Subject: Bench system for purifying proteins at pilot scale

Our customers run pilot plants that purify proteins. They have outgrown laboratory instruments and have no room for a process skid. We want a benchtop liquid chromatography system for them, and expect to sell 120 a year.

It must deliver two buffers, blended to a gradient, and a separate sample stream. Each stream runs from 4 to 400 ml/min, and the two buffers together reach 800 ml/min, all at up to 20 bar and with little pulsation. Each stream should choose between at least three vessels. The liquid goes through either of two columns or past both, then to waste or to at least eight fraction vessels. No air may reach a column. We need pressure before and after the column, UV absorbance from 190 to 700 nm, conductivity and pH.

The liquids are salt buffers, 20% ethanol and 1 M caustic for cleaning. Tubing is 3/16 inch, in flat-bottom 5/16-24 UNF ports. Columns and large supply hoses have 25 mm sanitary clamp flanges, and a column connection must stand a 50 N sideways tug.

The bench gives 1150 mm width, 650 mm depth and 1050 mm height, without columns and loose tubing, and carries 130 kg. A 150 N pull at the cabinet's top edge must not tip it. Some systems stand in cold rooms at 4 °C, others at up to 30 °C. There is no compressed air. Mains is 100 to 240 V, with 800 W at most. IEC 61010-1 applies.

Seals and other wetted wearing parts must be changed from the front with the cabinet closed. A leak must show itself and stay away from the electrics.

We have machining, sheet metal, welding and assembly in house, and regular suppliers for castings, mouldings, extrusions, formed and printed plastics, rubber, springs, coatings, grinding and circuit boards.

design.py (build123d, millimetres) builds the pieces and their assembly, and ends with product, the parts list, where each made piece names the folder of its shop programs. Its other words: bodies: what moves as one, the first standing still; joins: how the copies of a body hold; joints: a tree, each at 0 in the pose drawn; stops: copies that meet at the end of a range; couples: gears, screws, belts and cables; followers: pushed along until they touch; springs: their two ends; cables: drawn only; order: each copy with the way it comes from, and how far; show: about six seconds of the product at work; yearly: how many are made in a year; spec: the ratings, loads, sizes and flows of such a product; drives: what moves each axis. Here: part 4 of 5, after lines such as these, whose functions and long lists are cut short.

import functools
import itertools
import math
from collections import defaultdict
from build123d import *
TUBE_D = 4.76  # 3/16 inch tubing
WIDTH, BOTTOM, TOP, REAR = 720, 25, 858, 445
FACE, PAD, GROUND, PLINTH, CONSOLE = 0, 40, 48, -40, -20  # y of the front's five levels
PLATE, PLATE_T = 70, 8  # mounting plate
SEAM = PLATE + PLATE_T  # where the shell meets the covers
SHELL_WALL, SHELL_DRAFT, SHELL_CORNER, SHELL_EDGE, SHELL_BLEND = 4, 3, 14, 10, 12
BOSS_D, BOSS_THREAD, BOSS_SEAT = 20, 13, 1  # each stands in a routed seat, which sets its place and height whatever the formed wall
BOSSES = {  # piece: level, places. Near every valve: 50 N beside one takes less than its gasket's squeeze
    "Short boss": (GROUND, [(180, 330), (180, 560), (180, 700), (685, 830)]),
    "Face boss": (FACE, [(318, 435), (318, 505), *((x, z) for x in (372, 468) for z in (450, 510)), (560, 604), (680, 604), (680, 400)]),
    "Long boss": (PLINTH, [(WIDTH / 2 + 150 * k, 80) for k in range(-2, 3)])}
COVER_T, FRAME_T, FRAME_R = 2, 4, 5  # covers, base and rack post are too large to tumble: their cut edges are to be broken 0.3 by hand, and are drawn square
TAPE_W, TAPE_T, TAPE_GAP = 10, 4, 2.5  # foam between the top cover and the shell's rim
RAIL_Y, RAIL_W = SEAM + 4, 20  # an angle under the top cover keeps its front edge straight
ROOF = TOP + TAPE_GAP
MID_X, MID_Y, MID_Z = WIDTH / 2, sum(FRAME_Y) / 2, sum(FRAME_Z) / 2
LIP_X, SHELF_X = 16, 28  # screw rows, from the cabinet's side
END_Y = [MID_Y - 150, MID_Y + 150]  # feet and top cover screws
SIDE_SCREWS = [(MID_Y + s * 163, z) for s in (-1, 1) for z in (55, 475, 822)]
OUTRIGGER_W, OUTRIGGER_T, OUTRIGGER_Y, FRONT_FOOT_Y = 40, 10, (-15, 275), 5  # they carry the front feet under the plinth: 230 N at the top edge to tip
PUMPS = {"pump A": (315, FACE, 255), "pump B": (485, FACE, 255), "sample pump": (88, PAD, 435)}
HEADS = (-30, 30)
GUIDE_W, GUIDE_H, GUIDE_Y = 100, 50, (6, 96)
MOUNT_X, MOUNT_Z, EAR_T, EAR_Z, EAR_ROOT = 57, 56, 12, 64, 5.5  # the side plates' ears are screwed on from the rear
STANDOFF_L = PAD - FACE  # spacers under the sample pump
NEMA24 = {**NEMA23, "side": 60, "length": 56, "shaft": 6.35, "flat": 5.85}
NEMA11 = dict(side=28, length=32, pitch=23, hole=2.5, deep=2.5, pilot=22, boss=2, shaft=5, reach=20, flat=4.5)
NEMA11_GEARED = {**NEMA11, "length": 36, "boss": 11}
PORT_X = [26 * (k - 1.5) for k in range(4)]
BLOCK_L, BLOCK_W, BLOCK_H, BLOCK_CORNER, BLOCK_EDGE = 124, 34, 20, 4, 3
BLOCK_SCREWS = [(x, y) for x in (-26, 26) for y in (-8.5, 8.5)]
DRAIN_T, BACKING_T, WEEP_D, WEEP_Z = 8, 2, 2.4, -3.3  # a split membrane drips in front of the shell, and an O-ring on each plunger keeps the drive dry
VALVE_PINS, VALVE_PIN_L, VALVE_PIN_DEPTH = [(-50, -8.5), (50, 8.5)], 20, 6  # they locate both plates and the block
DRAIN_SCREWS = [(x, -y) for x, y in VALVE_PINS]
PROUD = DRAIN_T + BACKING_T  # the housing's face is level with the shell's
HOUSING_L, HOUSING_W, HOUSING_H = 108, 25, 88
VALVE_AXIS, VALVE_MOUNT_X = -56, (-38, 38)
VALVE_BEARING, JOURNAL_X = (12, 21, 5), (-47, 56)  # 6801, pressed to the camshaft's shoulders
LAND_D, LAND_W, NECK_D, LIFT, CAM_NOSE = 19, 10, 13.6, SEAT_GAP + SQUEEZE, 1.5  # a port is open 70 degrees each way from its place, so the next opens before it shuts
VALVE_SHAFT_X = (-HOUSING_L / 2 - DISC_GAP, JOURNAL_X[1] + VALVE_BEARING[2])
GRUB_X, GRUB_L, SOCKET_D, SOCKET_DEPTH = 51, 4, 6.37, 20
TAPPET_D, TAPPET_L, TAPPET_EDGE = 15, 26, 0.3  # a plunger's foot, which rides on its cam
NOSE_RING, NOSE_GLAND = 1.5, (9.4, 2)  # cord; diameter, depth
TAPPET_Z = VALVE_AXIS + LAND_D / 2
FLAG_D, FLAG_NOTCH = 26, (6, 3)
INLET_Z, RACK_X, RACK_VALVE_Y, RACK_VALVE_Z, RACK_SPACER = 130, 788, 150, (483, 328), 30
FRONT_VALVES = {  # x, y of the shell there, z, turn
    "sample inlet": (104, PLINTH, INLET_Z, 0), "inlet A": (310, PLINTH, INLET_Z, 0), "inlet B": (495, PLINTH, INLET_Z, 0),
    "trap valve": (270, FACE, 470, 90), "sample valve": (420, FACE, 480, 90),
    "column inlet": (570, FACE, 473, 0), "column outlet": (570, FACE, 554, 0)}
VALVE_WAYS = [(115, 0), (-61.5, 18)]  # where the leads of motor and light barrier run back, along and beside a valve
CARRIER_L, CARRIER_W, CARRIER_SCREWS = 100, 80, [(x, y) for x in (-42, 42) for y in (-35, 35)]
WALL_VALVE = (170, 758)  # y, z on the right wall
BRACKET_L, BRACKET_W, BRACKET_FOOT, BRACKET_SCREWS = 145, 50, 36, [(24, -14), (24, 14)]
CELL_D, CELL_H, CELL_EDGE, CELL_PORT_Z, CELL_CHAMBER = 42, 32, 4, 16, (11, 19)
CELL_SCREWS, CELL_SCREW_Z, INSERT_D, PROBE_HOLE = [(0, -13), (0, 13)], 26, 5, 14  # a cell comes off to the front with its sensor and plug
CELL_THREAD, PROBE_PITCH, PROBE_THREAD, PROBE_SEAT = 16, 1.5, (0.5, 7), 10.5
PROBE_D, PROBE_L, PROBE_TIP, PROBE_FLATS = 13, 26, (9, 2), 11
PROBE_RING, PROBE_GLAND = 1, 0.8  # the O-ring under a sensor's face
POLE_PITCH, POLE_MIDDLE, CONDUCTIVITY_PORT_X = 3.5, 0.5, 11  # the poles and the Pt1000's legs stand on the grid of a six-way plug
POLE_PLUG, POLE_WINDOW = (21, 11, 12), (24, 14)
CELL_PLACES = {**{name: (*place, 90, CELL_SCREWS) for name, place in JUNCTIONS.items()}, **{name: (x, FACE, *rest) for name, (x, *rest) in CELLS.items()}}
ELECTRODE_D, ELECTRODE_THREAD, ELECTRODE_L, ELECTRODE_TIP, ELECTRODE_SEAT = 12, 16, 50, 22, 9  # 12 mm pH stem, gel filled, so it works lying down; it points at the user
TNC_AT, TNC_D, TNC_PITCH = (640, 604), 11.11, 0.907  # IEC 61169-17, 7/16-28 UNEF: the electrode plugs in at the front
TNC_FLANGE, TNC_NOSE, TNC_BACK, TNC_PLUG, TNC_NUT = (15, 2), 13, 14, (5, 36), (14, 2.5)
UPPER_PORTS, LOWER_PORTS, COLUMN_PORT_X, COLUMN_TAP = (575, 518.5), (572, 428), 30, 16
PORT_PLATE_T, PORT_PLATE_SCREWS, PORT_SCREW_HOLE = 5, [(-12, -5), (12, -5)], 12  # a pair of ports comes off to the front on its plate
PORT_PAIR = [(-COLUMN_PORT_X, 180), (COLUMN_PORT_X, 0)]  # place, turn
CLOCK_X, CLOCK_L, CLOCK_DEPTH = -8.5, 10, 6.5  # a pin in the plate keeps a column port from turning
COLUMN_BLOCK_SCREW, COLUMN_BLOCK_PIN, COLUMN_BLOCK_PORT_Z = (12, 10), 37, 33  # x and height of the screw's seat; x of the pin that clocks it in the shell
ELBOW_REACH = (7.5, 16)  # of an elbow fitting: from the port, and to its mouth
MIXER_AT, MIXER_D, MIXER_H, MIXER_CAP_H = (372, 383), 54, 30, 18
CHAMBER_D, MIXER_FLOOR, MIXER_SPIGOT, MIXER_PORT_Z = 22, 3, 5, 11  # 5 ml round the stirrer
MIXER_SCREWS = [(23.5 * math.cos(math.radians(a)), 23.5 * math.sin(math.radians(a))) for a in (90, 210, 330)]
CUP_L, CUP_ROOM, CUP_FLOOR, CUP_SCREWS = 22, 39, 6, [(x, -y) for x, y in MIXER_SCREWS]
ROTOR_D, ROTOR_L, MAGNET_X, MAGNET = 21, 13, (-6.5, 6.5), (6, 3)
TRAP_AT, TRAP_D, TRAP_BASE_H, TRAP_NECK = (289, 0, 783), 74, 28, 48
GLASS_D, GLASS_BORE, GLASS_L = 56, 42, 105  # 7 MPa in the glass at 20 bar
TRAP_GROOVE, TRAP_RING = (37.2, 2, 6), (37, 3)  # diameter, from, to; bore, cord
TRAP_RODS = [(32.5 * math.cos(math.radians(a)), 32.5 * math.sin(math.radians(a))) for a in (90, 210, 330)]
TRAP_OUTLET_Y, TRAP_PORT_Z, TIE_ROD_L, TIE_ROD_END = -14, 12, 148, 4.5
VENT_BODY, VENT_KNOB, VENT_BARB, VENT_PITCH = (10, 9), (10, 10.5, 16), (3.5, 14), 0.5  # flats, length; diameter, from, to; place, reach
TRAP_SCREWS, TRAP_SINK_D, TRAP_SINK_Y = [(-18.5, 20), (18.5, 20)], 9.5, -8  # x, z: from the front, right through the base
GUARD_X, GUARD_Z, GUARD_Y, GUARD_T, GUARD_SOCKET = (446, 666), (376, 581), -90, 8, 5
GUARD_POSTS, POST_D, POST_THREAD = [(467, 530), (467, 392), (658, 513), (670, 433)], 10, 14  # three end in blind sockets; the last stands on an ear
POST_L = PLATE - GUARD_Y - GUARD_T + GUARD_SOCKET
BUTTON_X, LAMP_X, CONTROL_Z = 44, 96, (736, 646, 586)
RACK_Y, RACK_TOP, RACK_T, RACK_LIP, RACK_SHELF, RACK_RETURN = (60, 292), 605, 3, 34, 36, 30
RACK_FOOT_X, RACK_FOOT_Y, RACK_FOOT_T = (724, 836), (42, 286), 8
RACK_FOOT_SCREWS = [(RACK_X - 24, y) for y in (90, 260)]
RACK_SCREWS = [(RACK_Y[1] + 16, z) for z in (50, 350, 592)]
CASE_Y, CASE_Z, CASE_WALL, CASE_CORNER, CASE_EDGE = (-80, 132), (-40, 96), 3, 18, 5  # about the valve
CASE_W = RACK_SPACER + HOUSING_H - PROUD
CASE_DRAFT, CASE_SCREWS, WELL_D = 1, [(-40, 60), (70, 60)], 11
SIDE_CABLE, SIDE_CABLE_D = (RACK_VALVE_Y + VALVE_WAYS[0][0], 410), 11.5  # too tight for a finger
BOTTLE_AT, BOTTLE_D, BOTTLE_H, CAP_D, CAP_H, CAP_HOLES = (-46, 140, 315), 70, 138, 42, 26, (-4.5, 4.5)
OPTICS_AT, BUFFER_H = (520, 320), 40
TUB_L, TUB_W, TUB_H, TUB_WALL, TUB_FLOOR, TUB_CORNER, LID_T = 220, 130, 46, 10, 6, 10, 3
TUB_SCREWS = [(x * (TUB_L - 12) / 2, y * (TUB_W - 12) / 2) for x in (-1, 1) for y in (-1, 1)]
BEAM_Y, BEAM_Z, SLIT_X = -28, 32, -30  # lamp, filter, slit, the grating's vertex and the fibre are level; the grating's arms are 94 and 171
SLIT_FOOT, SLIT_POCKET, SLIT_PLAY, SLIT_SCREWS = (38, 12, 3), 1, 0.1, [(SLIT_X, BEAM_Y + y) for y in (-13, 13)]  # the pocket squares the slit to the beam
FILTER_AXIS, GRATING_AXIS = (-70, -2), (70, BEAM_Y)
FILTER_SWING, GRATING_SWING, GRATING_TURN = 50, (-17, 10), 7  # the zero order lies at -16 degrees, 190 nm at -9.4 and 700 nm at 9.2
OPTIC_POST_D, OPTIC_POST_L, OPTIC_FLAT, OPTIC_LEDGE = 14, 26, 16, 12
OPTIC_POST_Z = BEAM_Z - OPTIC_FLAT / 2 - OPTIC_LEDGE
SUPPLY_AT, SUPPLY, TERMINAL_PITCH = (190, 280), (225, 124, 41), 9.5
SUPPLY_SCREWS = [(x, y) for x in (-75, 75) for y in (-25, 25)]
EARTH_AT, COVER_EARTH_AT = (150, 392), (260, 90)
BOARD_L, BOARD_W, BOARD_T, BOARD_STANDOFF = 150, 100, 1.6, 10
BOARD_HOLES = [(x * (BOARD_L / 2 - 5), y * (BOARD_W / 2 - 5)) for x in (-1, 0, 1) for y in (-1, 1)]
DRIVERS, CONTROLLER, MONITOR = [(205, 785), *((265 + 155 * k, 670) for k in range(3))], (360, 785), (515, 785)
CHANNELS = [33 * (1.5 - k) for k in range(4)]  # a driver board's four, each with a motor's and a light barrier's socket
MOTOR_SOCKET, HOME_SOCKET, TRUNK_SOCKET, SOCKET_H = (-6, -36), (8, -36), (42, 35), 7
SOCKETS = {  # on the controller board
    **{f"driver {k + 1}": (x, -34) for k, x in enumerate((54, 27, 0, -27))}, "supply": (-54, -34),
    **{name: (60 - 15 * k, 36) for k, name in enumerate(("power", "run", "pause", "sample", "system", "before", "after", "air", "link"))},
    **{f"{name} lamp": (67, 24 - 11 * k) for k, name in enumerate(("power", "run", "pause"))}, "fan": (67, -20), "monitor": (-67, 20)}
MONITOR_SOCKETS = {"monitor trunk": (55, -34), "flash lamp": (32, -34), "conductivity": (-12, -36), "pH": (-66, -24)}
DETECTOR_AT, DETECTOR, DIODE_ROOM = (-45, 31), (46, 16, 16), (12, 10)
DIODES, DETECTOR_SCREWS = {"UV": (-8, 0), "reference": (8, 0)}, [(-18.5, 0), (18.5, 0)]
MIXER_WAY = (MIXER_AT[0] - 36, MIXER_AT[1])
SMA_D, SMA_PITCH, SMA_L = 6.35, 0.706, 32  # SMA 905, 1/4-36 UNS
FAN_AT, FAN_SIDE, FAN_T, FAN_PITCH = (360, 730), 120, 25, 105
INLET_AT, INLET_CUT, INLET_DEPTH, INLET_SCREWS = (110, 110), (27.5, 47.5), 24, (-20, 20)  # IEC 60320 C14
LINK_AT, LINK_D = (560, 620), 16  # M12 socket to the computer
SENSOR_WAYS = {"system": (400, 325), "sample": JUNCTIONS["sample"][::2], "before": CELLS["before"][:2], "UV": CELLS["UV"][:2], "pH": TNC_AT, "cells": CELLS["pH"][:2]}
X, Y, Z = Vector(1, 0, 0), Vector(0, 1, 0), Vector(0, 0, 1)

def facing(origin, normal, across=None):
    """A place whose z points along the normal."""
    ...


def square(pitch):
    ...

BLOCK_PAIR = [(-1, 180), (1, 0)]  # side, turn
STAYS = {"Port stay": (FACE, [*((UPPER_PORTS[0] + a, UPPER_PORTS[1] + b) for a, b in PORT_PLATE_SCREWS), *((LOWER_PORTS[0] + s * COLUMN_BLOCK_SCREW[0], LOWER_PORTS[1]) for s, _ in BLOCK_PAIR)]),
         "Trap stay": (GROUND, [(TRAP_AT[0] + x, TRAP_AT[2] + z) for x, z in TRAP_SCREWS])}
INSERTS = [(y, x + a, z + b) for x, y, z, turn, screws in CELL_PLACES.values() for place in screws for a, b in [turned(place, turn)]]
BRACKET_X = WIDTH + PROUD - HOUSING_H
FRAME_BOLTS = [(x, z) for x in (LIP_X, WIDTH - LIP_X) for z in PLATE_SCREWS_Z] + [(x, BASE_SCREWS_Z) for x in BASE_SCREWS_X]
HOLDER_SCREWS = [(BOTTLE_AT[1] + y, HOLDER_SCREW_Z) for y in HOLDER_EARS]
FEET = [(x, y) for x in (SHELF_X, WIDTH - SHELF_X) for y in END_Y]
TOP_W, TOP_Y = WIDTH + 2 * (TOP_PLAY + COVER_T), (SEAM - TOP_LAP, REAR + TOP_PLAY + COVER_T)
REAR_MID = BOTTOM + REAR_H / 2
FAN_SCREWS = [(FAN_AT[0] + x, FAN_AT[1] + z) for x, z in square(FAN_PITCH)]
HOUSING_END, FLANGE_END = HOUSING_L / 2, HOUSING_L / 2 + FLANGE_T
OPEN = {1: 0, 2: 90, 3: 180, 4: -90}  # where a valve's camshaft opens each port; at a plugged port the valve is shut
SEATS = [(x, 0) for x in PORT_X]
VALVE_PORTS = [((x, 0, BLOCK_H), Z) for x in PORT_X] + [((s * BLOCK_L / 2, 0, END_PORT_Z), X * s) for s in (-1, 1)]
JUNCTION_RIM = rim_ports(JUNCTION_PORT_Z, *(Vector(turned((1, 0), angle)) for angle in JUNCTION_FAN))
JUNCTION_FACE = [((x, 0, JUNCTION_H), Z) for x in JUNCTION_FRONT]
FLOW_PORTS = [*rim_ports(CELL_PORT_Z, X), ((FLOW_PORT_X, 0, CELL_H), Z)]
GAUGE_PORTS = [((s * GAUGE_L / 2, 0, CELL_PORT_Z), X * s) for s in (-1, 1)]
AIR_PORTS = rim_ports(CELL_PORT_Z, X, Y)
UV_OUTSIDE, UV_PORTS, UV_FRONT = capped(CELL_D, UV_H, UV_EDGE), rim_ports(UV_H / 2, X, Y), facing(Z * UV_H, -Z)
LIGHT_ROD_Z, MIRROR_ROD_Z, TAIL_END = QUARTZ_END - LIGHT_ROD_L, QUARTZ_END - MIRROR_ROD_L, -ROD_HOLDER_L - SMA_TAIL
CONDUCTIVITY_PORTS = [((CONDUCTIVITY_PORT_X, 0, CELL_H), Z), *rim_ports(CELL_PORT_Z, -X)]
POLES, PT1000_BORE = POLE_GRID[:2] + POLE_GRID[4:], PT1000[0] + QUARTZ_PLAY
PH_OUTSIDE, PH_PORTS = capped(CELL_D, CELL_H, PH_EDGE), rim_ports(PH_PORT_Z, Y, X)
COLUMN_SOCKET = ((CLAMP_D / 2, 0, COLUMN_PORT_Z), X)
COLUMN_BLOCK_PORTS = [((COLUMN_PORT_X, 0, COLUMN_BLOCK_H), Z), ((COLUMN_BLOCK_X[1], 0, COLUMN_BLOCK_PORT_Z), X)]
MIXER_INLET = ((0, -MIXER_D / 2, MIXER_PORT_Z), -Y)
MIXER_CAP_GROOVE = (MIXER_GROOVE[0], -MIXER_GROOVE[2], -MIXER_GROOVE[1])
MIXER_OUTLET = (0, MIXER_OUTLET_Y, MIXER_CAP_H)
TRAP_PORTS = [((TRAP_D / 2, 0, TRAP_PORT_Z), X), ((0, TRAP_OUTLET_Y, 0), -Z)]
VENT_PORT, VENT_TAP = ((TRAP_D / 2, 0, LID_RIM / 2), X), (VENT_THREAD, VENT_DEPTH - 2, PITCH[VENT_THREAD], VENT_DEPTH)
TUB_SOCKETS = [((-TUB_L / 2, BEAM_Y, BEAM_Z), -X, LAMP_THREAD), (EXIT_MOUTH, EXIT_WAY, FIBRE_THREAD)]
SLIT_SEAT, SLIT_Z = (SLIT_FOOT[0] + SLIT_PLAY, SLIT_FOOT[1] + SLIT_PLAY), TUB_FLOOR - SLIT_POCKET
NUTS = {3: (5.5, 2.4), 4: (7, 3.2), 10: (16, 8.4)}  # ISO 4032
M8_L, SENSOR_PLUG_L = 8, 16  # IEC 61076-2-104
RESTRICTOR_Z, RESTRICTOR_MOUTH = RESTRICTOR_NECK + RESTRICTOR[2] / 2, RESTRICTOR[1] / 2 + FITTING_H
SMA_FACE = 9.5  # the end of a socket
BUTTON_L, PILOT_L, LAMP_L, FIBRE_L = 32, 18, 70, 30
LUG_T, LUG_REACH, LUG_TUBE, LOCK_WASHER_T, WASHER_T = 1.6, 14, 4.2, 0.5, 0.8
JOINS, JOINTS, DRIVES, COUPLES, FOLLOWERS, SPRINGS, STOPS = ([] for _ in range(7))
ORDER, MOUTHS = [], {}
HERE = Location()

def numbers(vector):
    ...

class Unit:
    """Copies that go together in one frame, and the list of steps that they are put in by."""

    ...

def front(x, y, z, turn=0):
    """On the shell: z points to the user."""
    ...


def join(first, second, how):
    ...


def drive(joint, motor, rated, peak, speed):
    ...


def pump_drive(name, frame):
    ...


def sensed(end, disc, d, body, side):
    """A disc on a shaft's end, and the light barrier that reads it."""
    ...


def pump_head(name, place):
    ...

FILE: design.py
def valve_drive(name, frame):
    unit = Unit(frame)
    unit.joint(name, "hinge", (0, 0, VALVE_AXIS), X)
    join(unit.put("Valve housing", HERE), unit.put("Long pin", [Pos(x, y, -PROUD - VALVE_PIN_DEPTH) for x, y in VALVE_PINS], travel=20), "press")
    shaft = unit.aside(facing(Z * VALVE_AXIS, X, Z))
    cam = shaft.put("Valve camshaft", HERE, body=name)  # cams and plungers are packed with molybdenum grease
    for s, x in zip((-1, 1), JOURNAL_X):
        join(shaft.pair({"Valve bearing inner": name, "Valve bearing outer": None}, facing(Z * x, Z * s), travel=25)[:1], cam, "press")
    unit.take(name + " camshaft", shaft, X, 130)
    unit.put("Wave washer", facing((VALVE_SHAFT_X[1], 0, VALVE_AXIS), X), travel=20)
    motor = unit.motor(name, "Valve motor", NEMA24, name, facing((FLANGE_END, 0, VALVE_AXIS), -X, Y), 90, X)
    drive(name, motor, 0.8, 1.65, 180)  # cushions, springs and 20 bar ask 0.75 N m at the most
    unit.screws(5, 12, [(FLANGE_END + NEMA24["deep"], y, VALVE_AXIS + z) for y, z in square(NEMA24["pitch"])], X)
    flat = NEMA24["flat"] - NEMA24["shaft"] / 2
    unit.put("Long set screw", facing((GRUB_X, 0, VALVE_AXIS - flat - GRUB_L), -Z), travel=40, body=name)
    sensed(unit.at(facing((-HOUSING_END, 0, VALVE_AXIS), -X, -Z)), "Home flag", FLAG_D, name, -1)
    unit.cam, = cam
    return unit


def mount_valve(on, name, gap, wall):
    """Screws a valve drive to a wall of that thickness, on spacers if it stands off."""
    on, back = Unit(VALVES[name].frame, on.steps), -HOUSING_H - gap
    if gap:
        on.put(f"Spacer {gap}", [Pos(x, 0, back) for x in VALVE_MOUNT_X])
    on.take(name, VALVES[name], Z, 100)
    on.screws(6, gap + 15 if gap else 16, [(x, 0, back - wall) for x in VALVE_MOUNT_X], -Z)


def front_valve(system, name, level):
    """On its carrier, a drive comes out to the rear with the shell in place."""
    gap = SEAM + PROUD - HOUSING_H - level
    carrier = Unit(VALVES[name].frame * Pos(0, 0, -HOUSING_H - gap - FRAME_T))
    carrier.put("Valve carrier", HERE)
    mount_valve(carrier, name, gap, FRAME_T)
    system.take(name + " on its carrier", carrier, Y, 500)
    if level == PLINTH:
        system.by_way(Y * 135, Z * 36, Y * 400)
    Unit(carrier.frame, system.steps).screws(4, 12, [(x, y, 0) for x, y in CARRIER_SCREWS], -Z)


PORT_PIECES = {"F": "Fitting", "A": "Sanitary adapter", "L": "Long adapter", "W": "White plug", "P": "Black plug", "U": "Union", "R": "Flow restrictor", "V": "Stream relief", "M": "Monitor relief"}
SENSOR_RING = Pos(0, 0, PROBE_SEAT + PROBE_GLAND / 2)
# Ports that follow each other in a run are neighbours on the camshaft; for a move past a port the pumps pause
PORTING = {"sample inlet": "AWWWFF", "inlet A": "FALWFF", "inlet B": "AWWWFF", "trap valve": "FPFFFV", "sample valve": "FPFFPF", "column inlet": "FFFFPF",
           "column outlet": "FFFPMF", "wall outlet": "FFFFFP", "upper outlet": "FFFFFP", "lower outlet": "FFFFFP"}


def valve_wet_side(name, steps):
    unit = Unit(VALVES[name].frame, steps)
    unit.put("Valve gasket", Pos(0, 0, -PROUD))
    for x, (k, angle) in zip(PORT_X, OPEN.items()):
        plunger, is_open = f"{name} plunger {k}", angle == 0
        drop = LIFT * is_open
        seat = TAPPET_Z + TAPPET_L - drop
        unit.joint(plunger, "slide", (x, 0, VALVE_AXIS / 2), Z, range=[drop - LIFT, drop])
        foot, = unit.put("Plunger", Pos(x, 0, TAPPET_Z - drop), body=plunger)
        FOLLOWERS.append({"joint": plunger, "between": [foot, VALVES[name].cam], "toward": -1})
        spring, = unit.put("Open plunger spring" if is_open else "Plunger spring", Pos(x, 0, seat))
        SPRINGS.append({"copy": spring, "from": [plunger, unit.point(x, 0, seat)], "to": ["frame", unit.point(x, 0, -PROUD)]})
    unit.put("Backing plate", Pos(0, 0, -PROUD))
    drain = unit.aside()
    drain.put("Drain plate", HERE)
    drain.put("Plunger O-ring", [Pos(x, y, NOSE_GLAND[1] / 2 - DRAIN_T) for x, y in SEATS], -Z, 10)
    unit.take(name + " drain plate", drain, Z, 30)
    unit.screws(3, 16, [(x, y, 0) for x, y in DRAIN_SCREWS], Z, "Sunk screw")  # they keep the drive together while the membrane is changed
    unit.put("Membrane", HERE)  # a thumb presses each bud home. Drawn as moulded; in use each plunger carries its cushion onto the seat or off it
    unit.put("Valve block", HERE)
    unit.put("Washer M4", [Pos(x, y, BLOCK_H) for x, y in BLOCK_SCREWS])
    unit.screws(4, 40, [(x, y, BLOCK_H + WASHER_T) for x, y in BLOCK_SCREWS], Z)
    for label, hole, kind in zip(("1", "2", "3", "4", "near", "far"), VALVE_PORTS, PORTING[name]):
        unit.fit(f"{name} {label}", hole, PORT_PIECES[kind])


def monochromator():
    unit = Unit(Pos(*OPTICS_AT, BOTTOM + FRAME_T + BUFFER_H))
    unit.put("Optics tub", HERE)
    unit.put("Slit", Pos(SLIT_X, BEAM_Y, SLIT_Z))
    unit.screws(3, 8, [(x, y, SLIT_Z + SLIT_FOOT[2]) for x, y in SLIT_SCREWS], Z)
    for name, (x, y), optic, turn, limits, piece, size, rating in (
            ("UV filter", FILTER_AXIS, "Blocking filter", FILTER_SWING, [-FILTER_SWING, 0], "Small motor", NEMA11, (0.03, 0.06, 180)),
            ("UV grating", GRATING_AXIS, "Grating", GRATING_TURN, list(GRATING_SWING), "Geared motor", NEMA11_GEARED, (0.6, 1.4, 36))):  # 0.5 nm a full step
        axis, spindle = unit.at(Pos(x, y, 0)), unit.aside(Pos(x, y, 0) * Rot(0, 0, turn))
        axis.joint(name, "hinge", (0, 0, TUB_FLOOR), Z, range=limits)
        drive(name, spindle.motor(name, piece, size, name, HERE, 90 - turn), *rating)
        post = spindle.hub("Optic post", "Long set screw", OPTIC_POST_Z, name)
        axis.take(name + " drive", spindle, -Z, 50)
        axis.screws(2.5, 8, [(a, b, TUB_FLOOR) for a, b in square(size["pitch"])], Z)
        join(axis.put(optic, Pos(0, 0, OPTIC_POST_Z + OPTIC_LEDGE) * Rot(0, 0, turn), body=name), post, "glue")
    unit.at(Pos(*GRATING_AXIS, 0)).lead("UV grating home", (7, NEMA11_GEARED["side"] / 2, -5), Y)
    for piece, (mouth, normal, _) in zip(("Flash lamp", "Fibre port"), TUB_SOCKETS):
        unit.put(piece, facing(mouth, normal))
        unit.lead(piece, Vector(mouth) + normal * {"Flash lamp": LAMP_L, "Fibre port": FIBRE_L}[piece], normal)
    unit.put("Optics lid", Pos(0, 0, TUB_H))
    unit.screws(4, 12, [(x, y, TUB_H + LID_T) for x, y in TUB_SCREWS], Z)
    unit.put("Rubber buffer", [Pos(x, y, -BUFFER_H) for x, y in TUB_SCREWS], -Z)
    return unit


def earth_stud(unit, wall, length, *tiers):
    """A screw whose first toothed washer bites into the wall. Each tier of lugs has a toothed washer and a nut of its own."""
    unit.screws(4, length, [(0, 0, -wall)], -Z)
    z = 0
    for lugs in ({}, *tiers):
        for name, turn in lugs.items():
            lug = unit.at(Pos(0, 0, z) * Rot(0, 0, turn))
            lug.put("Earth lug", HERE)
            lug.lead(name, (LUG_REACH, 0, LUG_TUBE / 2), X)
            z += LUG_T
        unit.put("Lock washer", Pos(0, 0, z))
        unit.put("Nut M4", Pos(0, 0, z + LOCK_WASHER_T))
        z += LOCK_WASHER_T + NUTS[4][1]


def chassis():
    unit, deck = Unit(), BOTTOM + FRAME_T
    unit.put("Base", Pos(MID_X, MID_Y, BOTTOM))
    unit.put("Power supply", Pos(*SUPPLY_AT, deck))
    unit.take("monochromator", monochromator(), Z, 100)
    unit.screws(4, 8, [(SUPPLY_AT[0] + x, SUPPLY_AT[1] + y, BOTTOM) for x, y in SUPPLY_SCREWS], -Z)
    unit.screws(4, 12, [(OPTICS_AT[0] + x, OPTICS_AT[1] + y, BOTTOM) for x, y in TUB_SCREWS], -Z)
    earth_stud(unit.at(Pos(*EARTH_AT, deck)), FRAME_T, 25, {"mains earth": 180}, {"supply earth": 0, "strap earth": -50})  # IEC 61010-1: the mains earth goes on first
    unit.put("Side frame", [facing((COVER_T, MID_Y, MID_Z), X, Y), facing((WIDTH - COVER_T, MID_Y, MID_Z), -X, -Y)], Z)
    for x in (SHELF_X, WIDTH - SHELF_X):
        bar = unit.at(Pos(x, 0, BOTTOM - OUTRIGGER_T))
        bar.put("Outrigger", HERE, -Z)
        bar.screws(4, 20, [(0, MID_Y, 0)], -Z)
        bar.screws(10, 30, [(0, END_Y[0], 0)], -Z)
        bar.put("Front foot", Pos(0, FRONT_FOOT_Y, 0), -Z)
        unit.put("Foot", Pos(x, END_Y[1], BOTTOM), -Z)
    for x, y in FEET:
        unit.put("Nut M10", Pos(x, y, deck + FRAME_T))
        unit.by_way(Z * 25, X * math.copysign(30, MID_X - x), Z * TOP)
    return unit


def mixer(unit):
    seat = -SHELL_WALL - CUP_L
    cup = unit.aside(Pos(0, 0, seat))
    cup.put("Mixer cup", HERE)
    cup.joint("mixer", "hinge", (0, 0, 0), Z)
    spindle = cup.aside()
    drive("mixer", spindle.motor("mixer", "Small motor", NEMA11, "mixer", HERE, 180), 0.02, 0.06, 3600)
    rotor = spindle.hub("Magnet rotor", "Rotor set screw", -seat - 1 - ROTOR_L, "mixer")
    join(spindle.put("Magnet", [Pos(x, 0, -seat - 1 - MAGNET[1]) for x in MAGNET_X], body="mixer"), rotor, "glue")
    cup.take("mixer motor", spindle, -Z, 40)
    cup.screws(2.5, 8, [(x, y, CUP_FLOOR) for x, y in square(NEMA11["pitch"])], Z)
    unit.take("mixer drive", cup, -Z, 60)
    unit.screws(3, 12, [(x, y, 0) for x, y in CUP_SCREWS], Z, "Sunk screw")  # the drive stays on the shell when the chamber is opened
    unit.put("Mixer body", HERE)
    unit.joint("stirrer", "hinge", (0, 0, MIXER_FLOOR + 3), Z)
    unit.put("Stirrer", Pos(0, 0, MIXER_FLOOR), body="stirrer")
    cap = unit.aside(Pos(0, 0, MIXER_H))
    cap.put("Mixer cap", HERE)
    cap.put("Mixer O-ring", Pos(0, 0, sum(MIXER_CAP_GROOVE[1:]) / 2), -Z)
    unit.take("mixer cap", cap, Z, 40)
    unit.screws(4, 60, [(x, y, MIXER_H + MIXER_CAP_H) for x, y in MIXER_SCREWS], Z)
    unit.fit("mixer in", MIXER_INLET)
    unit.fit("mixer out", (Vector(MIXER_OUTLET) + Z * MIXER_H, Z))


def air_trap():
    unit, ring = Unit(Pos(*TRAP_AT)), sum(TRAP_GROOVE[1:]) / 2
    base = unit.put("Trap base", HERE)
    unit.put("Trap O-ring", Pos(0, 0, TRAP_BASE_H + ring))
    unit.put("Trap glass", Pos(0, 0, TRAP_BASE_H))
    join(unit.put("Trap shield", Pos(0, 0, TRAP_BASE_H)), base, "rests")
    lid = unit.aside(Pos(0, 0, TRAP_BASE_H + GLASS_L))
    lid.put("Trap lid", HERE)
    lid.put("Trap O-ring", Pos(0, 0, -ring), -Z)
    vent = lid.at(facing(*VENT_PORT, -Z))
    vent.pair({"Vent valve": None, "Vent screw": "vent"}, HERE, travel=16)
    vent.joint("vent", "screw", (0, 0, VENT_BODY[1]), Z, pitch=VENT_PITCH, range=[0, 720])  # two turns by hand let the air out, and what liquid follows goes down the drain tube
    vent.lead("vent", (0, VENT_BARB[1], VENT_BARB[0]), Y)
    unit.take("trap lid", lid, Z, 30)
    unit.put("Tie rod", [Pos(x, y, TIE_ROD_L - TIE_ROD_END) for x, y in TRAP_RODS], -Z, TIE_ROD_L + 5)
    unit.put("Washer M4", [facing(place, -Z) for place in TRAP_RODS])
    unit.put("Nut M4", [facing((x, y, -WASHER_T), -Z) for x, y in TRAP_RODS])
    for label, hole in zip(("in", "out"), TRAP_PORTS):
        unit.fit("trap " + label, hole)
    return unit


def flow_cell(name, body, holes, kinds="FF", labels="ab"):
    """A cell with what is screwed into its ports."""
    cell = Unit(front(*CELL_PLACES[name][:4]))
    cell.body = cell.put(body, HERE)
    for label, hole, kind in zip(labels, holes, kinds):
        cell.fit(f"{name} {label}", hole, PORT_PIECES[kind])
    return cell


def pressure_cell(name, *more):
    cell = flow_cell(name, *more)
    cell.put("Sensor O-ring", SENSOR_RING, -Z)
    cell.put("Pressure sensor", HERE, -Z)
    cell.put("Sensor plug", facing(-Z * PROBE_L, -Z), travel=16)
    cell.lead(name, -Z * PROBE_L, -Z)
    return cell


def quartz(seat, name, holder, glass, z):
    """A quartz rod is bonded into its holder, which is screwed home on an O-ring."""
    unit = seat.aside()
    join(unit.put(holder, HERE), unit.put(glass, Pos(0, 0, z), travel=30), "glue")
    seat.put("Sensor O-ring", SENSOR_RING, -Z)
    seat.take(name, unit, -Z, 30)


def optical_cell(cell, name, glass, plug):
    quartz(cell, name + " window", "Rod holder", glass, LIGHT_ROD_Z)
    tail = cell.at(facing(Z * (TAIL_END + SMA_FACE), -Z))
    tail.put(plug, HERE, travel=16)
    tail.lead(name, Z * SMA_L, Z)
    return cell


def uv_cell():
    cell = flow_cell("UV", "UV cell", [UV_PORTS[0], (*UV_PORTS[1], -X)], "FR")
    cell.at(facing(*UV_PORTS[1], -X)).lead("restrictor", (0, RESTRICTOR_MOUTH, RESTRICTOR_Z), Y)
    quartz(cell.at(UV_FRONT), "UV mirror", "Mirror plug", "Mirror rod", MIRROR_ROD_Z)
    return optical_cell(cell, "UV", "Light rod", "Twin fibre plug")


def conductivity_cell():
    cell, middle = flow_cell("conductivity", "Conductivity cell", CONDUCTIVITY_PORTS, "FU"), Pos(POLE_MIDDLE, 0, 0)
    poles = cell.put("Cell pole", [Pos(x, y, 0) for x, y in POLES], -Z, 20)
    join(poles, cell.body, "glue")
    join(cell.put("Pt1000", middle, -Z, 20), cell.body, "glue")
    join(cell.put("Pole plug", middle, -Z, 16), poles, "press")
    cell.at(middle).lead("conductivity", -Z * POLE_PLUG[2], -Z)
    cell.take("pressure cell after the column", pressure_cell("after", "Flow cell", FLOW_PORTS[1:], "F", "b"), -X, 16)
    return cell


def monitors(system):
    """Each cell is screwed on from the front, with its sensor and the sensor's plug through the shell."""
    cells = {name: pressure_cell(name, "Junction cell", JUNCTION_RIM + JUNCTION_FACE, kinds, ("top", "left", "right", "upper", "lower")) for name, kinds in (("system", "FFFFF"), ("sample", "FPVFF"))}
    cells.update(before=pressure_cell("before", "Pressure block", GAUGE_PORTS), air=optical_cell(flow_cell("air", "Air cell", AIR_PORTS), "air", "Prism rod", "Air detector"),
                 conductivity=conductivity_cell(), pH=flow_cell("pH", "pH cell", PH_PORTS), UV=uv_cell())
    for name, cell in cells.items():
        system.take(name + " cell", cell, -Y, 100)
    for *place, screws in CELL_PLACES.values():
        system.at(front(*place)).screws(4, 30, [(x, y, CELL_SCREW_Z) for x, y in screws], Z)
    socket = Unit(cells["pH"].frame * Pos(0, 0, CELL_H), system.steps)
    socket.put("pH electrode", HERE, travel=30)
    socket.lead("pH", Z * ELECTRODE_L, Z)
    system.put("pH plug", TNC_FRAME, travel=16)
    system.at(TNC_FRAME).lead("pH plug", Z * TNC_PLUG[1], Z)


def column_ports(system):
    """Above, two ports are screwed and pinned to a plate; below, two blocks. Plate and blocks are screwed to their stays from the front."""
    plate = Unit(front(UPPER_PORTS[0], FACE, UPPER_PORTS[1]))
    plate.put("Port plate", HERE)
    for name, (along, turn) in zip(("column A top", "column B top"), PORT_PAIR):
        elbow = plate.aside(Pos(along, 0, PORT_PLATE_T) * Rot(0, 0, turn))
        join(elbow.put("Column port", HERE), elbow.put("Short pin", Pos(CLOCK_X, 0, CLOCK_DEPTH - CLOCK_L), -Z, 12), "press")
        elbow.fit(name, COLUMN_SOCKET)
        plate.take(name, elbow, Z, 30)
        plate.screws(6, 16, [(along, 0, 0)], -Z)
    system.take("port plate", plate, -Y, 100)
    system.at(plate.frame).screws(5, 16, [(a, b, PORT_PLATE_T) for a, b in PORT_PLATE_SCREWS], Z)
    for name, (side, turn) in zip(("column A foot", "column B foot"), BLOCK_PAIR):
        block, socket = Unit(front(LOWER_PORTS[0], FACE, LOWER_PORTS[1], turn)), facing(*COLUMN_BLOCK_PORTS[1], -Z * side)
        join(block.put("Column block", HERE), block.put("Short pin", Pos(COLUMN_BLOCK_PIN, 0, CLOCK_DEPTH - CLOCK_L), -Z, 12), "press")
        block.put("Elbow", socket, travel=16)
        block.at(socket).lead(name, (0, ELBOW_REACH[1], ELBOW_REACH[0]), Y)
        system.take(name, block, -Y, 100)
        system.at(block.frame).screws(5, 20, [(COLUMN_BLOCK_SCREW[0], 0, COLUMN_BLOCK_SCREW[1])], Z)
        system.at(block.frame).put("Column adapter", facing(*COLUMN_BLOCK_PORTS[0]), travel=16)


def dressed_shell():
    """The shell with all that is fitted to it before it goes on the frame."""
    unit, inner = Unit(), Pos(0, 0, -SHELL_WALL)
    shell = unit.put("Front shell", front(0, 0, 0))
    for piece, (level, places) in BOSSES.items():
        join(unit.put(piece, [facing((x, level + SHELL_WALL - BOSS_SEAT, z), Y) for x, z in places], travel=130), shell, "glue")
    for z, label, cap, lamp in zip(CONTROL_Z, ("power", "run", "pause"), ("Green cap", "Green cap", "Amber cap"), ("Green lamp", "Green lamp", "Amber lamp")):
        button, light = unit.at(front(BUTTON_X, CONSOLE, z)), unit.at(front(LAMP_X, CONSOLE, z))
        button.pair({"Button": None, cap: label + " button"}, HERE)
        button.joint(label + " button", "slide", (0, 0, 0), Z, range=[-3, 0])
        button.put("Button nut", inner * Pos(0, 0, -3), -Z)
        light.put(lamp, HERE)
        light.put("Lamp nut", inner * Pos(0, 0, -2), -Z)
        button.lead(label, -Z * BUTTON_L, -Z)
        light.lead(label + " lamp", -Z * PILOT_L, -Z)
    join(unit.put("Shell insert", [facing((x, level + SHELL_WALL, z), Y) for level, x, z in INSERTS], travel=12), shell, "press")
    socket = unit.at(TNC_FRAME)
    socket.put("pH socket", HERE)
    socket.put("Socket nut", inner * Pos(0, 0, -TNC_NUT[1]), -Z)
    socket.lead("pH socket", -Z * TNC_BACK, -Z)
    mixer(unit.at(front(MIXER_AT[0], FACE, MIXER_AT[1])))
    return unit


def roof():
    """The rail is spot welded on before the powder coat."""
    unit = Unit()
    cover = unit.put("Top cover", facing((MID_X, sum(TOP_Y) / 2, ROOF + COVER_T), -Z, X))
    join(unit.put("Top rail", facing((MID_X, RAIL_Y + RAIL_W / 2, ROOF), -Z, X)), cover, "weld")
    join(unit.put("Foam tape", facing((MID_X, SEAM - TAPE_W / 2, ROOF), -Z, X)), cover, "glue")
    return unit


def monitor_board(frame):
    unit = Unit(frame)
    unit.put("Monitor board", HERE)
    block = unit.at(Pos(*DETECTOR_AT, BOARD_T))
    block.put("Detector block", HERE)
    block.screws(3, 8, [(x, y, -BOARD_T) for x, y in DETECTOR_SCREWS], -Z)
    for piece in ("Fibre socket", "Fibre plug"):
        block.put(piece, [Pos(x, y, DETECTOR[2]) for x, y in DIODES.values()], travel=16)
    for name, (x, y) in DIODES.items():
        block.lead(name + " diode", (x, y, DETECTOR[2] + SMA_L), Z)
    return unit


def rack():
    unit = Unit()
    unit.put("Rack foot", HERE)
    unit.put("Rack post", facing((RACK_X, sum(RACK_Y) / 2, (RACK_TOP + RACK_FOOT_T) / 2), -X, -Y), Z)
    unit.screws(6, 10, [(x, y, RACK_FOOT_T + RACK_T) for x, y in RACK_FOOT_SCREWS], Z)
    for name, z in zip(("upper outlet", "lower outlet"), RACK_VALVE_Z):
        wall = unit.at(facing((RACK_X, RACK_VALVE_Y, z), X, Y))
        wall.put("Post grommet", [Pos(x, y, -RACK_T) for x, y in VALVE_WAYS])
        mount_valve(unit, name, RACK_SPACER, RACK_T)
        wall.put("Valve case", HERE, travel=130)
        wall.put("Screw M3x6", [Pos(x, y, CASE_WALL) for x, y in CASE_SCREWS], travel=CASE_W + 10)
        valve_wet_side(name, unit.steps)
    return unit

def rear_wall():
    unit = Unit()
    unit.put("Rear cover", front(MID_X, REAR, REAR_MID))
    fan = unit.at(front(FAN_AT[0], REAR - COVER_T, FAN_AT[1]))
    fan.joint("fan", "hinge", (0, 0, FAN_T / 2), Z)
    drive("fan", fan.pair({"Fan frame": None, "Fan rotor": "fan"}, HERE), 0.01, 0.02, 13800)
    unit.screws(4, 35, [(x, REAR, z) for x, z in FAN_SCREWS], Y)
    fan.put("Nut M4", [Pos(x, y, FAN_T) for x, y in square(FAN_PITCH)])
    earth_stud(unit.at(front(COVER_EARTH_AT[0], REAR - COVER_T, COVER_EARTH_AT[1])), COVER_T, 12, {"cover earth": 180})
    inlet = unit.at(facing((INLET_AT[0], REAR, INLET_AT[1]), Y, -X))
    inlet.put("Mains inlet", HERE)
    inlet.screws(3, 10, [(x, 0, 3) for x in INLET_SCREWS], Z, "Sunk screw")
    inlet.put("Nut M3", [facing((x, 0, -COVER_T), -Z, Y) for x in INLET_SCREWS])
    link = unit.at(facing((LINK_AT[0], REAR, LINK_AT[1]), Y))
    link.put("Link socket", HERE)
    link.put("Link nut", facing(-Z * COVER_T, -Z))
    return unit


VALVE_FRAMES = {
    **{name: front(x, y - PROUD, z, turn) for name, (x, y, z, turn) in FRONT_VALVES.items()},
    "wall outlet": facing((WIDTH + PROUD, *WALL_VALVE), X, Y),
    **{name: facing((RACK_X + RACK_SPACER + HOUSING_H, RACK_VALVE_Y, z), X, Y) for name, z in zip(("upper outlet", "lower outlet"), RACK_VALVE_Z)}}
VALVES = {name: valve_drive(name, frame) for name, frame in VALVE_FRAMES.items()}
HEAD_NAMES = {f"{name} head {k}": front(x + head, y + GUIDE_Y[0], z) for name, (x, y, z) in PUMPS.items() for k, head in enumerate(HEADS, 1)}
BOARD_FRAMES = [facing((x, SEAM + BOARD_STANDOFF, z), Y, -X) for x, z in [*DRIVERS, CONTROLLER, MONITOR]]
TNC_FRAME = front(TNC_AT[0], FACE, TNC_AT[1])


def put_together():
    system = Unit(HERE, ORDER)
    system.take("chassis", chassis(), Z, 100)
    system.put("Mounting plate", front(0, SEAM, 0))
    system.screws(4, 12, [(x, PLATE, z) for x, z in FRAME_BOLTS], -Y)
    system.put("Plate grommet", [front(x, SEAM, z) for x, z in SENSOR_WAYS.values()])
    for piece, (_, places) in STAYS.items():
        system.put(piece, [front(x, PLATE, z) for x, z in places], travel=20)  # fitted with thread locker
    for name, (_, y, *_) in FRONT_VALVES.items():
        front_valve(system, name, y)
    for name, (x, y, z) in PUMPS.items():
        bolts = [Vector(x + a * MOUNT_X, SEAM, z + b * MOUNT_Z) for a, b in square(2)]
        if y == PAD:
            system.put(f"Spacer {STANDOFF_L}", [facing(p, Y) for p in bolts])
        system.take(name, pump_drive(name, Pos(x, y, z)), Y, 500)
        if y == PAD:
            system.by_way(Y * 100, X * 20, Y * 400)
        system.screws(6, PLATE_T + y + EAR_T, [p + Y * (y + EAR_T) for p in bolts], Y)
    wall = Unit()
    wall.put("Valve bracket", facing((BRACKET_X, SEAM + BRACKET_L / 2, WALL_VALVE[1]), -X, -Y))
    mount_valve(wall, "wall outlet", 0, FRAME_T)
    system.take("wall valve", wall, Y, 400)
    system.by_way(-X * 40, Y * 400)
    system.screws(5, 12, [(BRACKET_X - a, SEAM + FRAME_T, WALL_VALVE[1] + b) for a, b in BRACKET_SCREWS], Y)
    system.take("front", dressed_shell(), -Y, 200)
    for level, places in BOSSES.values():
        system.screws(5, 20, [(x, SEAM, z) for x, z in places], Y)
        system.by_way(*([Y * 90, Z * 80, Y * 300] if level == PLINTH else [Y * 400]))  # the lowest row comes in over the optics
    column_ports(system)
    system.take("air trap", air_trap(), -Y, 100)
    system.screws(5, 65, [Vector(TRAP_AT) + (x, TRAP_SINK_Y, z) for x, z in TRAP_SCREWS], -Y)
    monitors(system)
    for name, place in HEAD_NAMES.items():
        pump_head(name, place)
    for name in FRONT_VALVES:
        valve_wet_side(name, ORDER)
    system.put("Guard post", [facing((x, PLATE - POST_L, z), Y) for x, z in GUARD_POSTS], -Y, 120)
    system.screws(4, 20, [(x, SEAM, z) for x, z in GUARD_POSTS], Y)
    system.put("Guard", front(0, GUARD_Y + GUARD_T, 0))
    system.put("Thumb screw", front(GUARD_POSTS[-1][0], GUARD_Y, GUARD_POSTS[-1][1]), travel=20)
    for frame, piece in zip(BOARD_FRAMES, ["Driver board"] * len(DRIVERS) + ["Controller board", None]):
        board = system.at(frame)
        board.put("Standoff", [Pos(x, y, -BOARD_STANDOFF) for x, y in BOARD_HOLES])
        if piece:
            board.put(piece, HERE)
        else:
            board.take("monitor board and detector", monitor_board(frame), Z, 60)
        board.screws(3, 6, [(x, y, BOARD_T) for x, y in BOARD_HOLES], Z)
    for piece, x, out in (("Left cover", 0, -1), ("Right cover", WIDTH - COVER_T, 1)):
        system.put(piece, facing(X * x, X, Y), X * out)
        system.locked([(MID_X + out * MID_X, y, z) for y, z in SIDE_SCREWS], X * out)
    system.put("Cover grommet", facing((WIDTH - COVER_T, *SIDE_CABLE), X))
    valve_wet_side("wall outlet", ORDER)
    system.take("rack", rack(), X, 100)
    system.screws(4, 10, [(WIDTH + RACK_T, y, z) for y, z in RACK_SCREWS], X)
    system.take("rear wall", rear_wall(), Y, 100)
    system.locked([(x, REAR, z) for x, z in FRAME_BOLTS], Y)
    system.take("roof", roof(), Z, 60)
    system.locked([(x, y, ROOF + COVER_T) for x, y in FEET], Z)
    holder = system.put("Bottle holder", Pos(*BOTTLE_AT), -X)
    system.screws(4, 10, [(-4, y, z) for y, z in HOLDER_SCREWS], -X)
    join(system.put("Bottle", Pos(*BOTTLE_AT)), holder, "rests")
    system.put("Bottle cap", Pos(*BOTTLE_AT) * Pos(0, 0, BOTTLE_H))


put_together()


# ================================================================ tubing
CABLES = []


def corners_of(stations):
    """An end may be (mouth, length that stands out of it)."""
    corners = []
    for station in stations:
        if isinstance(station, tuple) and isinstance(station[0], str):
            point, way = MOUTHS[station[0]]
            corners += [point, point + way * station[1]][::-1 if corners else 1]
        else:
            corners.append(Vector(station))
    return corners


def cable(d, finish, stations, radius=None):
    """A run through corners, each rounded as widely as its straights allow."""
    corners = corners_of(stations)
    legs = [b - a for a, b in zip(corners, corners[1:])]
    bends = [0, *(math.tan(math.radians(a.get_angle(b)) / 2) for a, b in zip(legs, legs[1:])), 0]
    room = [leg.length / (a + b + 1e-9) for leg, a, b in zip(legs, bends, bends[1:])]
    through = [(corners[0], legs[0])]
    for corner, before, after, bend, *limits in zip(corners[1:], legs, legs[1:], bends[1:], room, room[1:]):
        reach = bend * min(*limits, radius or math.inf)
        through += [(corner - before.normalized() * reach, before), (corner + after.normalized() * reach, after)]
    through.append((corners[-1], legs[-1]))
    kept = [here for here, ahead in zip(through, through[1:]) if (ahead[0] - here[0]).length > 1] + through[-1:]
    kept[0] = through[0]
    CABLES.append({"d": d, "finish": finish, "through": [["frame", numbers(point), numbers(way.normalized())] for point, way in kept]})


DIP = [[(BOTTLE_AT[0] + x, BOTTLE_AT[1], z) for z in (BOTTLE_AT[2] + 15, top)] for x, top in zip(CAP_HOLES, (512, 524))]
TUBING = [
    # buffers and sample, from their vessels to the pump heads; at a sanitary adapter the clamp and the tube's own flange are left off
    [("inlet A 1", 28), (300, -150, 3), (320, -260, 3)], [("inlet A 2", 26), (312, -150, 3), (335, -260, 3)], [("inlet A 3", 22), (326, -160, 3), (350, -260, 3)],
    [("inlet B 1", 30), (472, -150, 3), (480, -260, 3)],
    [("sample inlet 1", 24), (5, -110, 318), (-40, -110, 305), (-40, -110, 46), (130, -105, 46), (240, -100, 210), (228, -100, 460), (125, -100, 563)],
    [("inlet A near", 20), (218, -56, 164), ("pump A head 1 in", 17)], [("inlet A far", 16), (401, -56, 164), ("pump A head 2 in", 17)],
    [("inlet B near", 17), (404, -90, 140), (440, -62, 176), ("pump B head 1 in", 17)], [("inlet B far", 22), (590, -56, 162), ("pump B head 2 in", 17)],
    [("sample inlet near", 44), (-15, -45, 230), ("sample pump head 1 in", 32)], [("sample inlet far", 24), (203, -50, 210), ("sample pump head 2 in", 26)],
    # from the pumps through mixer and air trap to the sample valve
    [("pump A head 1 out", 26), (318, -22, 334), ("system left", 28)], [("pump A head 2 out", 22), (382, -66, 338), ("system upper", 19)],
    [("pump B head 2 out", 26), (482, -22, 334), ("system right", 28)], [("pump B head 1 out", 22), (420, -78, 340), ("system lower", 35)],
    [("system top", 14), ("mixer in", 14)], [("mixer out", 23), (345, -52, 455), (305, -24, 370), ("trap valve near", 25)],
    [("trap valve 4", 21), (335, -50, 600), (362, -30, 671), ("trap in", 23)],
    [("trap out", 25), (315, -40, 650), (313, -80, 570), (282, -92, 445), ("sample valve 1", 24)],
    [("trap valve 3", 22), ("sample valve 3", 22)],
    [("sample pump head 1 out", 22), (150, -42, 522), ("sample upper", 30)], [("sample pump head 2 out", 17), ("sample top", 34)],
    [("sample lower", 55), (175, -66, 524), (385, -68, 510), ("sample valve 4", 23)],
    # all that goes to a column passes the air sensor; then through or past a column, and through the monitors to the outlets
    [("sample valve far", 22), ("air b", 14)],
    [("air a", 26), (300, -40, 596), (258, -52, 560), (240, -52, 432), (330, -82, 420), (425, -58, 420), (450, -30, 348), ("before a", 30)],
    [("before b", 32), ("column inlet far", 15)],
    [("column inlet 1", 19), (496, -58, 482), ("column A top", 18)], [("column inlet 3", 19), (647, -60, 484), ("column B top", 17)],
    [("column A foot", 22), (519, -62, 515), ("column outlet 1", 19)], [("column B foot", 22), (626, -63, 510), (622, -64, 548), ("column outlet 3", 21)],
    [("column inlet 2", 31), (520, -75, 492), (520, -75, 530), ("column outlet 2", 31)],
    [("column outlet far", 17), (660, -56, 562), (612, -62, 574), ("conductivity a", 17)],
    [("after b", 18), (533, -72, 552), (502, -72, 552), (500, -56, 632), (492, -36, 664), ("pH a", 18)],
    [("pH b", 10), (540, -20, 610), (570, -40, 619), (616, -44, 626), ("UV a", 13)],
    [("restrictor", 17), (684, -52, 680), (738, -14, 712), ("wall outlet near", 45)],
    [("wall outlet 1", 25), (870, 135, 675), (1010, 70, 530), (950, 40, 505), ("upper outlet near", 35)], [("upper outlet 1", 70), (1000, 60, 375), (935, 40, 370), ("lower outlet near", 35)],
    # to waste, and to the fraction vessels
    [("trap valve 1", 30), (255, -78, 398), (100, -75, 372), (-90, -75, 265), (-165, -75, 110), (-175, -75, 3)],
    [("vent", 30), (300, 150, ROOF + 7), (300, REAR - 5, ROOF + 7), (300, REAR + 35, ROOF + 7), (300, REAR + 35, 3)],
    *([start, *way, (x, -20, 760), (x, 5, 930), (x, 150, ROOF + 7), (x, REAR - 5, ROOF + 7), (x, REAR + 35, ROOF + 7), (x, REAR + 35, 3)] for start, way, x in (  # from the relief valves
        (("sample right", 12), [], 208), (("trap valve far", 20), [], 238), (("column outlet near", 16), [(446, -60, 592)], 446))),
    [("column inlet 4", 31), (626, -76, 446), (622, -72, 358), (990, 20, 255), (1195, 90, 150), (1280, 100, 3)],
    *([(f"wall outlet {k}", 16 + 6 * k), (870 + 5 * k, 125 + 18 * k, 672 + 3 * k), (1030 + 10 * k, 130 + 12 * k, 520), (1235 + 7 * k, 140, 130), (1305 + 7 * k, 140, 3)] for k in (2, 3, 4)),
    *([(f"upper outlet {k}", 30 + 12 * k), (1100 + 9 * k, 110 + 10 * k, 290), (1220 + 7 * k, 126, 130), (1290 + 7 * k, 126, 3)] for k in (2, 3, 4)),
    *([(f"lower outlet {k}", 60 + 16 * k), (1205 + 7 * k, 112, 125), (1275 + 7 * k, 112, 3)] for k in (1, 2, 3, 4)),
    # the rinse loop behind the six piston seals; each chamber's inlet has a check valve, so the stepped pistons drive it round
    [*DIP[1], (-145, 140, 528), (-140, 100, 380), (-85, 0, 235), (45, 18, 345), ("sample pump head 1 rinse in", 22)],
    [("sample pump head 1 rinse out", 45), (-12, 20, 518), (-12, 16, 415), (55, 16, 378), ("sample pump head 2 rinse in", 19)],
    [("sample pump head 2 rinse out", 42), (88, 30, 515), (88, 28, 340), (215, -12, 205), ("pump A head 1 rinse in", 18)],
    [("pump A head 1 rinse out", 59), (231, -16, 352), (231, -22, 250), (270, -22, 197), (315, -20, 197), ("pump A head 2 rinse in", 20)],
    [("pump A head 2 rinse out", 57), (315, -10, 350), (315, -10, 245), (315, -26, 207), (415, -24, 202), ("pump B head 1 rinse in", 18)],
    [("pump B head 1 rinse out", 61), (485, -10, 354), (485, -10, 199), ("pump B head 2 rinse in", 18)],
    [("pump B head 2 rinse out", 35), (577, -44, 322), (577, -34, 225), (535, -31, 187), (20, -31, 187), (-95, 10, 235), (-128, 105, 390), (-130, 140, 515), *DIP[0][::-1]]]
for stations in TUBING:
    cable(TUBE_D, "white plastic", stations)

# ================================================================ wiring
# Mains, 100 to 240 V and 8 A, runs from the fused and switched inlet to the supply; the earth core goes to the base's stud, and on to the supply and the rear cover's stud.
# 24 V, 25 A from the supply reaches the controller board, which makes the other rails:
#   24 V motor rail, 7 A with three pumps and three valves running, through a 10 A fuse, relay K1 and a soft-start transistor that charges the drivers' capacitors at 2 A.
#     The run button pulls K1 in and relay K2 holds it. The pause button's break contact drops both,
#     and every drive stays dead until run is pressed again. The processor can only drop them, and reads the rail back.
#     22 bar at any pressure sensor (comparators, not the processor) turns only the three pumps' bridges off, within microseconds; what they deliver as they coast leaves by the relief valves from 23 bar on.
#     The valves keep their power, and the processor opens a way to waste; below 21 bar the pumps may run again.
#   24 V logic rail, through a 2 A fuse and never switched; each board makes 5 V, 1 A from it for its processor, the RS-485 bus, light barriers and sensors.
# One six-core trunk takes both 24 V rails, the bus and the first channel's enable line to each driver board, which has four DRV8452 stepper drivers and four barrier inputs:
#   board 1: sample pump, sample inlet, trap valve, inlet A    board 2: pump A, sample valve, mixer, UV filter
#   board 3: pump B, inlet B, column inlet, UV grating         board 4: column outlet and the three outlet valves
#   Pumps and valves take 2.8 A a phase, a valve only while it turns; mixer and optics take 0.7 A.
#   The grating homes on its gearbox's index and trims on the zero order.
# The controller has a socket for each of four pressure sensors, the air sensor, three buttons, three lamps, the fan (24 V, 0.2 A) and the computer's link.
# A trunk takes the logic rail and the bus on to the monitor board, which has the flash lamp (24 V, 0.5 A),
# the four-wire conductivity cell with its Pt1000 on three ranges, and the isolated pH input, whose coaxial lead ends in the shell's TNC socket. No axis has a brake.
MOTOR_LEAD, SENSOR_LEAD, CORE, TRUNK, FIBRE, MAINS_CORE = 4.5, 3, 1.4, 6, 2.5, 3
TWIN = FIBRE / 2 + 0.1  # the UV cell's two fibres leave their plug side by side
FIBRE_BEND, SLACK, LANE, LANES = 50, 180, (120, 6), 8  # the leads lie in layers behind the boards: the first one's y, and their step
CHANNEL_OF = [["sample pump", "sample inlet", "trap valve", "inlet A"], ["pump A", "mixer", "sample valve", "UV filter"],
              ["pump B", "UV grating", "inlet B", "column inlet"], ["column outlet", "lower outlet", "upper outlet", "wall outlet"]]
RISERS = {"sample inlet": [(205, 300), (205, 510)], "inlet A": [(224, 190), (224, 500)], "inlet B": [(602, 185), (602, 330)]}  # ways round the pumps
PLUGS, LAYERS = {}, itertools.cycle(range(LANES))


def plug(name, board, place):
    PLUGS[name] = (BOARD_FRAMES[board] * Pos(*place, BOARD_T + SOCKET_H)).position


def wire(name, d, start, way=None, risers=(), comb=0):
    """A lead from its start, through a hole in the plate if it has a way, and along its layer to its socket."""
    lane, socket = LANE[0] + LANE[1] * next(LAYERS), PLUGS[name]
    layer = [way] * bool(way) + [*risers] + [(socket.X, socket.Z - comb)] * bool(comb) + [(socket.X, socket.Z)]
    run = [*start, *((x, lane, z) for x, z in layer), socket]
    if d != CORE:
        return cable(d, "dark grey plastic", run, 5 * d)
    corners = corners_of(run)
    for side, finish in ((-1, "black plastic"), (1, "red plastic")):  # a pair of single cores
        shifts = [X + Z, *[X + Y + Z] * (len(corners) - 2), X + Z]
        cable(d, finish, [corner + shift * side * d / 2 for corner, shift in zip(corners, shifts)], 8 * d)


def stepper_leads(name):
    """For its motor and its light barrier: the corners up to the plate or to open room, and the place where each passes the plate."""
    if name in PUMPS:
        home = MOUTHS[name + " home"][0]
        return [([(name + " motor", 60)], None), ([(name + " home", 14), home + Vector(0, 14, 60)], None)]
    if name == "mixer":
        return [([(name + " motor", MOUTHS[name + " motor"][0].X - MIXER_WAY[0])], MIXER_WAY)]
    if name not in VALVES:
        starts, behind = {lead: MOUTHS[lead][0] for lead in (name + " motor", name + " home") if lead in MOUTHS}, OPTICS_AT[1] + TUB_W / 2 + 20
        return [([(lead, behind - start.Y), (start.X, behind, 420)], None) for lead, start in starts.items()]
    valve, leads = VALVES[name], []
    for end, (along, side), aside in zip(("motor", "home"), VALVE_WAYS, ((1.4, 2.4), (-2.8, 1.7))):
        start = MOUTHS[f"{name} {end}"][0]
        depth = (valve.frame.inverse() * Pos(start)).position.Z
        if name == "wall outlet" and side:  # round the bracket
            side = BRACKET_W / 2 + 10
        turn = Vector(valve.point(along, side, depth))
        corners = [start, turn] if side else [start]
        if name in FRONT_VALVES:
            leads.append((corners, (turn.X, turn.Z)))
        elif name == "wall outlet":
            leads.append((corners + [turn - X * 50], None))
        else:
            y, z = SIDE_CABLE[0] + aside[0], SIDE_CABLE[1] + math.copysign(aside[1], turn.Z - SIDE_CABLE[1])
            leads.append((corners + [(WIDTH + 35, turn.Y, turn.Z), (WIDTH + 35, y, z), (WIDTH - 40, y, z)], None))
    return leads


def sensor_lead(name, way, slot=(0, 0)):
    """From the back of a sensor, across the gap behind the shell to a hole in the plate."""
    start, (x, z) = MOUTHS[name][0], (a + b for a, b in zip(SENSOR_WAYS[way], slot))
    return [(name, PLATE - 12 - start.Y), (x, PLATE - 12, z)], (x, z)


def wire_up():
    for name, place in SOCKETS.items():
        plug(name, len(DRIVERS), place)
    for name, place in MONITOR_SOCKETS.items():
        plug(name, len(DRIVERS) + 1, place)
    wire("monitor", TRUNK, [PLUGS["monitor trunk"]], (PLUGS["monitor trunk"].X, PLUGS["monitor trunk"].Z))
    for board, names in enumerate(CHANNEL_OF):
        plug(f"trunk {board + 1}", board, TRUNK_SOCKET)
        wire(f"driver {board + 1}", TRUNK, [PLUGS[f"trunk {board + 1}"]], (PLUGS[f"trunk {board + 1}"].X, PLUGS[f"trunk {board + 1}"].Z))
        for name, x in zip(names, CHANNELS):
            for (start, way), end, d, (a, b) in zip(stepper_leads(name), ("motor", "home"), (MOTOR_LEAD, SENSOR_LEAD), (MOTOR_SOCKET, HOME_SOCKET)):
                plug(f"{name} {end}", board, (x + a, b))
                wire(f"{name} {end}", d, start, way, RISERS.get(name, ()), 45 * (name != "wall outlet"))
    for name in ("power", "run", "pause", "power lamp", "run lamp", "pause lamp"):
        start = MOUTHS[name][0]
        wire(name, CORE, [start], (start.X, start.Z))
    for name, way, x in (("air", "cells", -4), ("after", "cells", 4), ("conductivity", "pH", -5), ("system", "system", 0)):
        wire(name, SENSOR_LEAD, *sensor_lead(name, way, (x, 0)))
    wire("before", SENSOR_LEAD, [MOUTHS["before"][0]], SENSOR_WAYS["before"])
    wire("sample", SENSOR_LEAD, [("sample", 2 * SENSOR_PLUG_L), MOUTHS["sample"][0] + Vector(0, 2 * SENSOR_PLUG_L, 80)])
    cable(SENSOR_LEAD, "dark grey plastic", [("pH", 14), (560, -80, 608), ("pH plug", 36)])
    wire("pH", SENSOR_LEAD, [MOUTHS["pH socket"][0]], SENSOR_WAYS["pH"])
    wire("flash lamp", MOTOR_LEAD, [("Flash lamp", 25), MOUTHS["Flash lamp"][0] + Vector(-25, 0, 330)])
    # All that comes from the rear cover has a loop of slack, so that the cover can be set aside
    fan, link = Vector(FAN_AT[0] - FAN_SIDE / 2, REAR - 14, FAN_AT[1]), Vector(LINK_AT[0], REAR - 16, LINK_AT[1])
    wire("fan", CORE, [fan, fan - X * 20, fan + Vector(-30, -40, -SLACK), fan + Vector(-30, -130, -SLACK)])
    wire("link", MOTOR_LEAD, [link, link - Y * 30, link + Vector(0, -50, -SLACK), link + Vector(0, -140, -SLACK)])

    (splitter, way), probe = MOUTHS["Fibre port"], MOUTHS["UV"][0]
    for name, aside in (("UV", 2), ("reference", -2)):
        start, diode = splitter + way.cross(Z) * aside, MOUTHS[name + " diode"][0]
        foot = start + way * (FIBRE_BEND + 2)
        rise = [start, foot, Vector(foot.X, foot.Y, probe.Z - TWIN + 30 * (aside - 2))]
        back = [probe + Z * TWIN, Vector(probe.X, 220, probe.Z + TWIN)] if name == "UV" else rise
        cable(FIBRE, "orange plastic", [*back, Vector(diode.X, 220, diode.Z), diode], FIBRE_BEND)
        if name == "UV":
            cable(FIBRE, "orange plastic", [*rise, Vector(probe.X, foot.Y, probe.Z - TWIN), probe - Z * TWIN], FIBRE_BEND)

    terminal = lambda k, up=0: Vector(SUPPLY_AT[0] + SUPPLY[0] / 2 - 8.5, SUPPLY_AT[1] + TERMINAL_PITCH * (4 - k), BOTTOM + FRAME_T + SUPPLY[2] - 10.5 + up)
    pin = lambda x, z, out=0: Vector(INLET_AT[0] + x, REAR - INLET_DEPTH - out, INLET_AT[1] + z)
    for k, (finish, x, z) in enumerate((("brown plastic", 7, 15), ("blue plastic", 7, 5))):
        cable(MAINS_CORE, finish, [pin(x, z), pin(x, z, 20 + 8 * k), pin(x, z + SLACK, 20 + 8 * k), terminal(k, SLACK + 40), terminal(k)], 5 * MAINS_CORE)
    over = lambda lug, out, up: MOUTHS[lug][0] + MOUTHS[lug][1] * out + Z * up
    for stations in ([pin(-7, -12), pin(-7, -12, 40), pin(-7, SLACK + 20, 40), over("mains earth", 12, SLACK + 100), ("mains earth", 12)], [("supply earth", 40), over("supply earth", 40, 50), terminal(2, 25), terminal(2)],
                     [("strap earth", 12), over("strap earth", 12, SLACK), over("cover earth", 20, SLACK - 60), ("cover earth", 20)]):
        cable(MAINS_CORE, "green plastic", stations, 5 * MAINS_CORE)
    for k, finish, x in ((5, "black plastic", -2), (7, "red plastic", 2)):
        socket = PLUGS["supply"] + X * x
        cable(MAINS_CORE + 0.5, finish, [terminal(k), terminal(k, 400), Vector(socket.X, 170, socket.Z), socket], 30)


wire_up()

# ================================================================ the list of pieces
SHELL_PAINT, PEEK = "#38353b paint", "PPSU"
BLACK, SLATE, BEIGE = "#1e1d20 plastic", "#343137 plastic", "#b9a27c plastic"
ALUMINIUM, STAINLESS, TITANIUM = "aluminium 6061-T6", "stainless steel 304", "titanium grade 2"


def made(material, finish, *names, **more):
    return {name: {"folder": name.lower().replace(" ", "_"), "material": material, "finish": finish, **more} for name in names}


def bought(name, material, finish, grams, *threads, **more):
    return {"bought": name, "material": material, "finish": finish, "grams": grams, **({"threads": list(threads)} if threads else {}), **more}
